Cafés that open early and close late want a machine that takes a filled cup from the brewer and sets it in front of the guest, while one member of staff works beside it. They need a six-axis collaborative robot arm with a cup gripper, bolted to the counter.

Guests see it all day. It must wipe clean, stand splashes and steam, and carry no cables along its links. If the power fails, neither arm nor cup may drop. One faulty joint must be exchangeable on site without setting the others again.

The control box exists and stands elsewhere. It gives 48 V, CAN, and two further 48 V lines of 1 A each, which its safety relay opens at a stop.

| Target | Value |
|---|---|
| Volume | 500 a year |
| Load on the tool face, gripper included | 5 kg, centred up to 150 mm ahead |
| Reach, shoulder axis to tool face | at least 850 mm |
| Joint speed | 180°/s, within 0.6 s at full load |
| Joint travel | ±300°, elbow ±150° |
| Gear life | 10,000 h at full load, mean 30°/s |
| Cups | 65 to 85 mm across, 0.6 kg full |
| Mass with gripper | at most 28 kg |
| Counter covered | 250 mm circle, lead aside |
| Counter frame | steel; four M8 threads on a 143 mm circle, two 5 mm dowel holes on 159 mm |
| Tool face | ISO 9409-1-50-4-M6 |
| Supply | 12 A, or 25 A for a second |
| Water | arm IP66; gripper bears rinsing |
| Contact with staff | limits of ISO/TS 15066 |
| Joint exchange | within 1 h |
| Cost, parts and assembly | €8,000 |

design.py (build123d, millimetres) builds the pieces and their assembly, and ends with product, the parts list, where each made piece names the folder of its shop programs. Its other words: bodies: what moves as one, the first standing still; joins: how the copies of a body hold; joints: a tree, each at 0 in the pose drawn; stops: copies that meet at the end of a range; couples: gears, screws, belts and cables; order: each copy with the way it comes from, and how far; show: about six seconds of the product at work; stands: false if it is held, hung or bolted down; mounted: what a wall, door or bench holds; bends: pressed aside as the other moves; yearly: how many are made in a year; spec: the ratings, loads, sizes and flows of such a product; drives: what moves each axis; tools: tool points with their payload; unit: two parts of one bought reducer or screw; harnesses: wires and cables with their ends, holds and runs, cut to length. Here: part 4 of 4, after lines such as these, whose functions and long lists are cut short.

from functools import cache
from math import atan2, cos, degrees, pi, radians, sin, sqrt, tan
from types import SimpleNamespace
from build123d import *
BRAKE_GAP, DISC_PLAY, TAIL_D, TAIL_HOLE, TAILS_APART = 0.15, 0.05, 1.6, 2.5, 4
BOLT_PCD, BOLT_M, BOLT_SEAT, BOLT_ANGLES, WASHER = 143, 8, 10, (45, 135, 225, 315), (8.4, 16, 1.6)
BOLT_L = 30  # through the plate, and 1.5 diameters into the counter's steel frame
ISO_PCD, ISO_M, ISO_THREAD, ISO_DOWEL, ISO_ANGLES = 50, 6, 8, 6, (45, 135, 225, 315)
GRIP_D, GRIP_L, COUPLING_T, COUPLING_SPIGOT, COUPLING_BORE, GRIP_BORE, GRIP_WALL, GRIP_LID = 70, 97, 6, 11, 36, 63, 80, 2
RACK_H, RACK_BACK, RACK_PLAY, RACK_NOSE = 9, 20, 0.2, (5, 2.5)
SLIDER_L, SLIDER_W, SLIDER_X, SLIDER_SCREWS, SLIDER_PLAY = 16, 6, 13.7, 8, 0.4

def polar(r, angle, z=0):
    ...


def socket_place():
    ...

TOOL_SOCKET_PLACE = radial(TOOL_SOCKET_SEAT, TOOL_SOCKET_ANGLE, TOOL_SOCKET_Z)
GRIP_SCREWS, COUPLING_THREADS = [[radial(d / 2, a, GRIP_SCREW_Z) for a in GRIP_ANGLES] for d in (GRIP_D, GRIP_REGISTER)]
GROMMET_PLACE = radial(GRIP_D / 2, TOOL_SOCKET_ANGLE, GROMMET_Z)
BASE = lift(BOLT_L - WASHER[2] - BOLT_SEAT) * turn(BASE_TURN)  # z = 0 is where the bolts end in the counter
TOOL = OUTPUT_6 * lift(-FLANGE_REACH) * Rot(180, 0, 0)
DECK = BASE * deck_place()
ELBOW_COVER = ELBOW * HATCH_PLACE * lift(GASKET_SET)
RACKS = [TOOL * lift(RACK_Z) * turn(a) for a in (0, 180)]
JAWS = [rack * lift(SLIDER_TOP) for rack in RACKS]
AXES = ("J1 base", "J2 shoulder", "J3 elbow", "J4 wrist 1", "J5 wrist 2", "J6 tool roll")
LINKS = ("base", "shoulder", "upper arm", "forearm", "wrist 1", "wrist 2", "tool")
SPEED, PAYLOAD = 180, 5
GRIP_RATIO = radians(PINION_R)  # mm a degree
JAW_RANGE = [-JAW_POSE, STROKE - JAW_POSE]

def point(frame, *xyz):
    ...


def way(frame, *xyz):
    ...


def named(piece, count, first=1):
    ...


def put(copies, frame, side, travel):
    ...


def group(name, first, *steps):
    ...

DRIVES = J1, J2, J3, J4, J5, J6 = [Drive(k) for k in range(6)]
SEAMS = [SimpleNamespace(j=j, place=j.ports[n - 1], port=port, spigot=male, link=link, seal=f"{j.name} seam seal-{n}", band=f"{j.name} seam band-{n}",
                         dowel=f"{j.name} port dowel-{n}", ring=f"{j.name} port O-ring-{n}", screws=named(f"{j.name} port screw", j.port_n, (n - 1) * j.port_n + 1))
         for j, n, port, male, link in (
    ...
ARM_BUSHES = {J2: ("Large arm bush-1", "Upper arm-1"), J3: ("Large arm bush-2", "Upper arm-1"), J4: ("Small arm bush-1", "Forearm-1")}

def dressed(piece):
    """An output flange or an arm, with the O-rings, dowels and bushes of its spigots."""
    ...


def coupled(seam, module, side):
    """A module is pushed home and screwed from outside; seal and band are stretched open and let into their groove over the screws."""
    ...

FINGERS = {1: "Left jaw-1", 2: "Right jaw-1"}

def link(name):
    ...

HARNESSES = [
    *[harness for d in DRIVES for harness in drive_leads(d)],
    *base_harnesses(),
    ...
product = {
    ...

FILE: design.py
    "bodies": {
        **{name: link(name) for name in LINKS},
        **{d.rotor: d.all(*d.ON_ROTOR) for d in DRIVES},
        **{d.brake: d.all("brake armature") for d in DRIVES},
        "pinion": ["Gripper motor shaft-1", "Pinion-1"],
        **{f"jaw {k}": [f"Rack-{k}", FINGERS[k], f"Jaw pad-{k}", *named("Jaw screw", 2, 2 * k - 1)] for k in (1, 2)},
    },
    "joins": [
        *[join for d in DRIVES for join in d.joins()],
        # The rubber rings are stretched into their grooves
        *[join for s in SEAMS for join in ([s.seal, s.port, "press"], [s.band, s.port, "press"])],
        *[[s.dowel, s.spigot, "press"] for s in SEAMS],
        *[[bush, arm, "press"] for bush, arm in ARM_BUSHES.values()],
        *[[pin, "Base-1", "press"] for pin in named("Foot dowel", 2)],
        ["Base plug-1", "Base socket-1", "press"],  # pushed on by hand and held by its own latch
        ["Coupling dowel-1", "Gripper coupling-1", "press"],
        ["Gripper shaft seal-1", "Gripper body-1", "press"],
        ["Pinion-1", "Gripper motor shaft-1", "glue"],  # the flat carries the torque
        *[[lip, "Gripper lid-1", "glue"] for lip in named("Outer lip", 2) + named("Inner lip", 2)],  # by their feet
        *[[f"Jaw pad-{k}", FINGERS[k], "glue"] for k in (1, 2)],
    ],
    "joints": [
        *[joint for d in DRIVES for joint in d.joints()],
        {"name": "gripper", "type": "hinge", "on": "tool", "moves": "pinion", "at": point(TOOL, 0, 0, GRIP_WALL), "axis": way(TOOL, 0, 0, 1),
         "range": [end / GRIP_RATIO for end in JAW_RANGE]},
        *[{"name": f"jaw {k}", "type": "slide", "on": "tool", "moves": f"jaw {k}", "at": point(rack, SLIDER_X, 0, RACK_H / 2), "axis": way(rack, 0, 1, 0),
           "range": JAW_RANGE} for k, rack in enumerate(RACKS, 1)],
    ],
    "stops": [
        *[{"joint": d.brake, "at": end, "between": d.all("brake armature", other)} for d in DRIVES for end, other in ((0, "brake magnet"), (BRAKE_GAP, "brake disc"))],
        *[{"joint": f"jaw {k}", "at": end, "between": [f"Rack-{k}", "Gripper lid-1"]} for k in (1, 2) for end in JAW_RANGE],
    ],
    "couples": [
        *[{"follows": d.rotor, "drive": d.axis, "ratio": d.sense * d.j.ratio, "between": d.all("wave generator", "flexspline"), "unit": True} for d in DRIVES],
        *[{"follows": f"jaw {k}", "drive": "gripper", "ratio": GRIP_RATIO, "between": [f"Rack-{k}", "Pinion-1"]} for k in (1, 2)],
    ],
    "bends": [
        *[["Gripper wiper-1", rack] for rack in named("Rack", 2)],
        *[[f"{side} lip-{k}", slider] for side in ("Outer", "Inner") for k in (1, 2) for slider in (f"Rack-{k}", *named("Jaw screw", 2, 2 * k - 1))],
    ],
    # Rated is the motor's torque at the drive's current, less the two lip seals at motor speed (0.11 or 0.04 N m), through the gear at 70%,
    # less the two at the output (0.8 or 0.3 N m), and within the gear's mean load; peak is the gear's repeated peak.
    # The flexsplines' screws carry 259 and 54 N m on bare steel; the friction shims add the reserve for a collision.
    # The jaws' tips open to 102 mm, and the pads close to 52 mm. They press with 20 N after the friction of racks, lips and wiper, which the brake holds without power.
    "drives": [
        *[{"joint": d.axis, "by": d.all("motor stator", "motor rotor"), "rated": d.j.rated, "peak": d.j.peak, "speed": SPEED, "brake": True} for d in DRIVES],
        {"joint": "gripper", "by": ["Gripper motor-1", "Gripper motor shaft-1"], "rated": 0.6, "peak": 1.2, "speed": 270, "brake": True},
    ],
    "tools": [{"on": "Tool flange-1", "at": point(TOOL, 0, 0, 0), "payload_kg": PAYLOAD}],
    "harnesses": HARNESSES,
    # Screws in the joints are class 12.9, all screws get threadlocker, and the base cover lies on flange sealant
    # The joint seals' lips get food-grade grease, the stator carriers and the dump resistor thermal paste. The gripper's gearing runs dry.
    "order": [
        {"put": ["Base-1"]}, put(["Base socket-1"], BASE * socket_place(), 1, 30),
        *[put(copies, DECK, 1, 80) for copies in (["Dump resistor-1"], named("Dump resistor screw", 2), named("Base board spacer", 3), ["Base board-1"],
                                                  named("Base board screw", 3), ["Earth screw-1"])],
        *J1.steps(), *coupled(SEAMS[0], f"@{J1.module}", 1),
        *J2.steps(), *coupled(SEAMS[1], f"@{J2.module}", 1),
        dressed("Upper arm-1"), *coupled(SEAMS[2], "@dressed Upper arm-1", 1),
        *J3.steps(), *coupled(SEAMS[3], f"@{J3.module}", -1),
        dressed("Forearm-1"), *coupled(SEAMS[4], "@dressed Forearm-1", -1),
        *[step for d, seam in zip((J4, J5, J6), SEAMS[5:]) for step in (*d.steps(), *coupled(seam, f"@{d.module}", -1))],
        *coupled(SEAMS[8], "Tool housing-1", -1),
        group("tool socket", ["Tool socket-1"], put(["Tool socket O-ring-1"], TOOL * TOOL_SOCKET_PLACE, -1, 20)), put(["@tool socket"], TOOL * TOOL_SOCKET_PLACE, 1, 20),
        *[put(copies, TOOL, 1, 40) for copies in (named("Tool board spacer", 3), ["Tool board-1"], named("Tool board screw", 3), ["Tool O-ring-1"],
                                                  ["Tool flange-1"], named("Tool flange screw", 6))],
        *[step for d in DRIVES for step in d.closing()],
        *[put(copies, ELBOW_COVER, 1, 30) for copies in (["Elbow gasket-1"], ["Elbow cover-1"], named("Elbow sealing washer", 4), named("Elbow cover screw", 4))],
        *[put(copies, BASE, -1, 30) for copies in (named("Foot dowel", 2), ["Base cover-1"], named("Base cover screw", 4), ["Counter plate-1"])],
        *[{"put": [f"Foot {piece}-{k}"], "path": [[0, 0, BOLT_L], way(BASE, *polar(200, a))]} for piece in ("washer", "bolt") for k, a in enumerate(BOLT_ANGLES, 1)],
        put(["Base plug-1"], BASE * socket_place(), 1, 30),
        group("coupling", ["Gripper coupling-1"], put(["Coupling dowel-1", "Face O-ring-1"], TOOL, -1, 20), put(["Coupling O-ring-1"], TOOL, 1, 20)),
        *[group(f"jaw {k}", [FINGERS[k]], {"put": [f"Jaw pad-{k}"], "from": way(jaw, 0, 1, 0), "travel": 40}) for k, jaw in enumerate(JAWS, 1)],
        group("gripper", ["Gripper body-1"], put(["Grommet-1"], TOOL * GROMMET_PLACE, 1, 15),
              put(["Gripper gearbox-1", "Gripper motor-1", "Gripper motor shaft-1"], TOOL, -1, 110),
              *[put(copies, TOOL, 1, 30) for copies in (["Gripper shaft seal-1"], named("Gripper motor screw", 4), ["Pinion-1"], named("Rack", 2), ["Gripper lid-1"],
                                                        ["Gripper wiper-1"], named("Outer lip", 2), named("Inner lip", 2), ["Wiper keeper-1"])],
              put(named("Gripper lid screw", 4), TOOL, -1, 110), *[put(copies, TOOL, 1, 30) for copies in (["@jaw 1"], ["@jaw 2"], named("Jaw screw", 4))]),
        *[put(copies, TOOL, 1, 40) for copies in (["@coupling"], named("Coupling screw", 4), ["@gripper"])],
        *[put([f"Gripper body screw-{k}"], TOOL * seat, 1, 20) for k, seat in enumerate(GRIP_SCREWS, 1)],
        put(["Tool plug-1"], TOOL * TOOL_SOCKET_PLACE, 1, 20),
    ],
    "show": [
        {"move": {"gripper": -100}, "seconds": 0.6},
        {"move": {"gripper": 170}, "seconds": 1.5},
        {"move": {AXES[1]: -16, AXES[2]: -2, AXES[3]: 18}, "seconds": 1},
        {"move": {AXES[0]: -100, AXES[4]: -35}, "seconds": 1.6},
        {"move": {AXES[1]: 22, AXES[2]: -8, AXES[3]: -14}, "seconds": 1},
        {"move": {"gripper": -100}, "seconds": 1.5},
        {"move": {AXES[1]: -5, AXES[2]: -10, AXES[3]: 15, AXES[5]: 90}, "seconds": 1},
        {"move": {axis: 0 for axis in (*AXES, "gripper")}, "seconds": 1.5},
    ],
    "stands": False,
    "mounted": ["Counter plate-1", *named("Foot bolt", len(BOLT_ANGLES))],
    # 22 kg for the arm, and an estimated 2 kg for plate, plug and gripper. The IP number is the arm's; the gripper's gearing is wiped, not sealed, and bears rinsing.
    "spec": {"grams": 24000, "volts": 48, "watts": 200, "ip": 66, "mates": [["Tool flange-1", f"PCD {ISO_PCD}"]]},
}
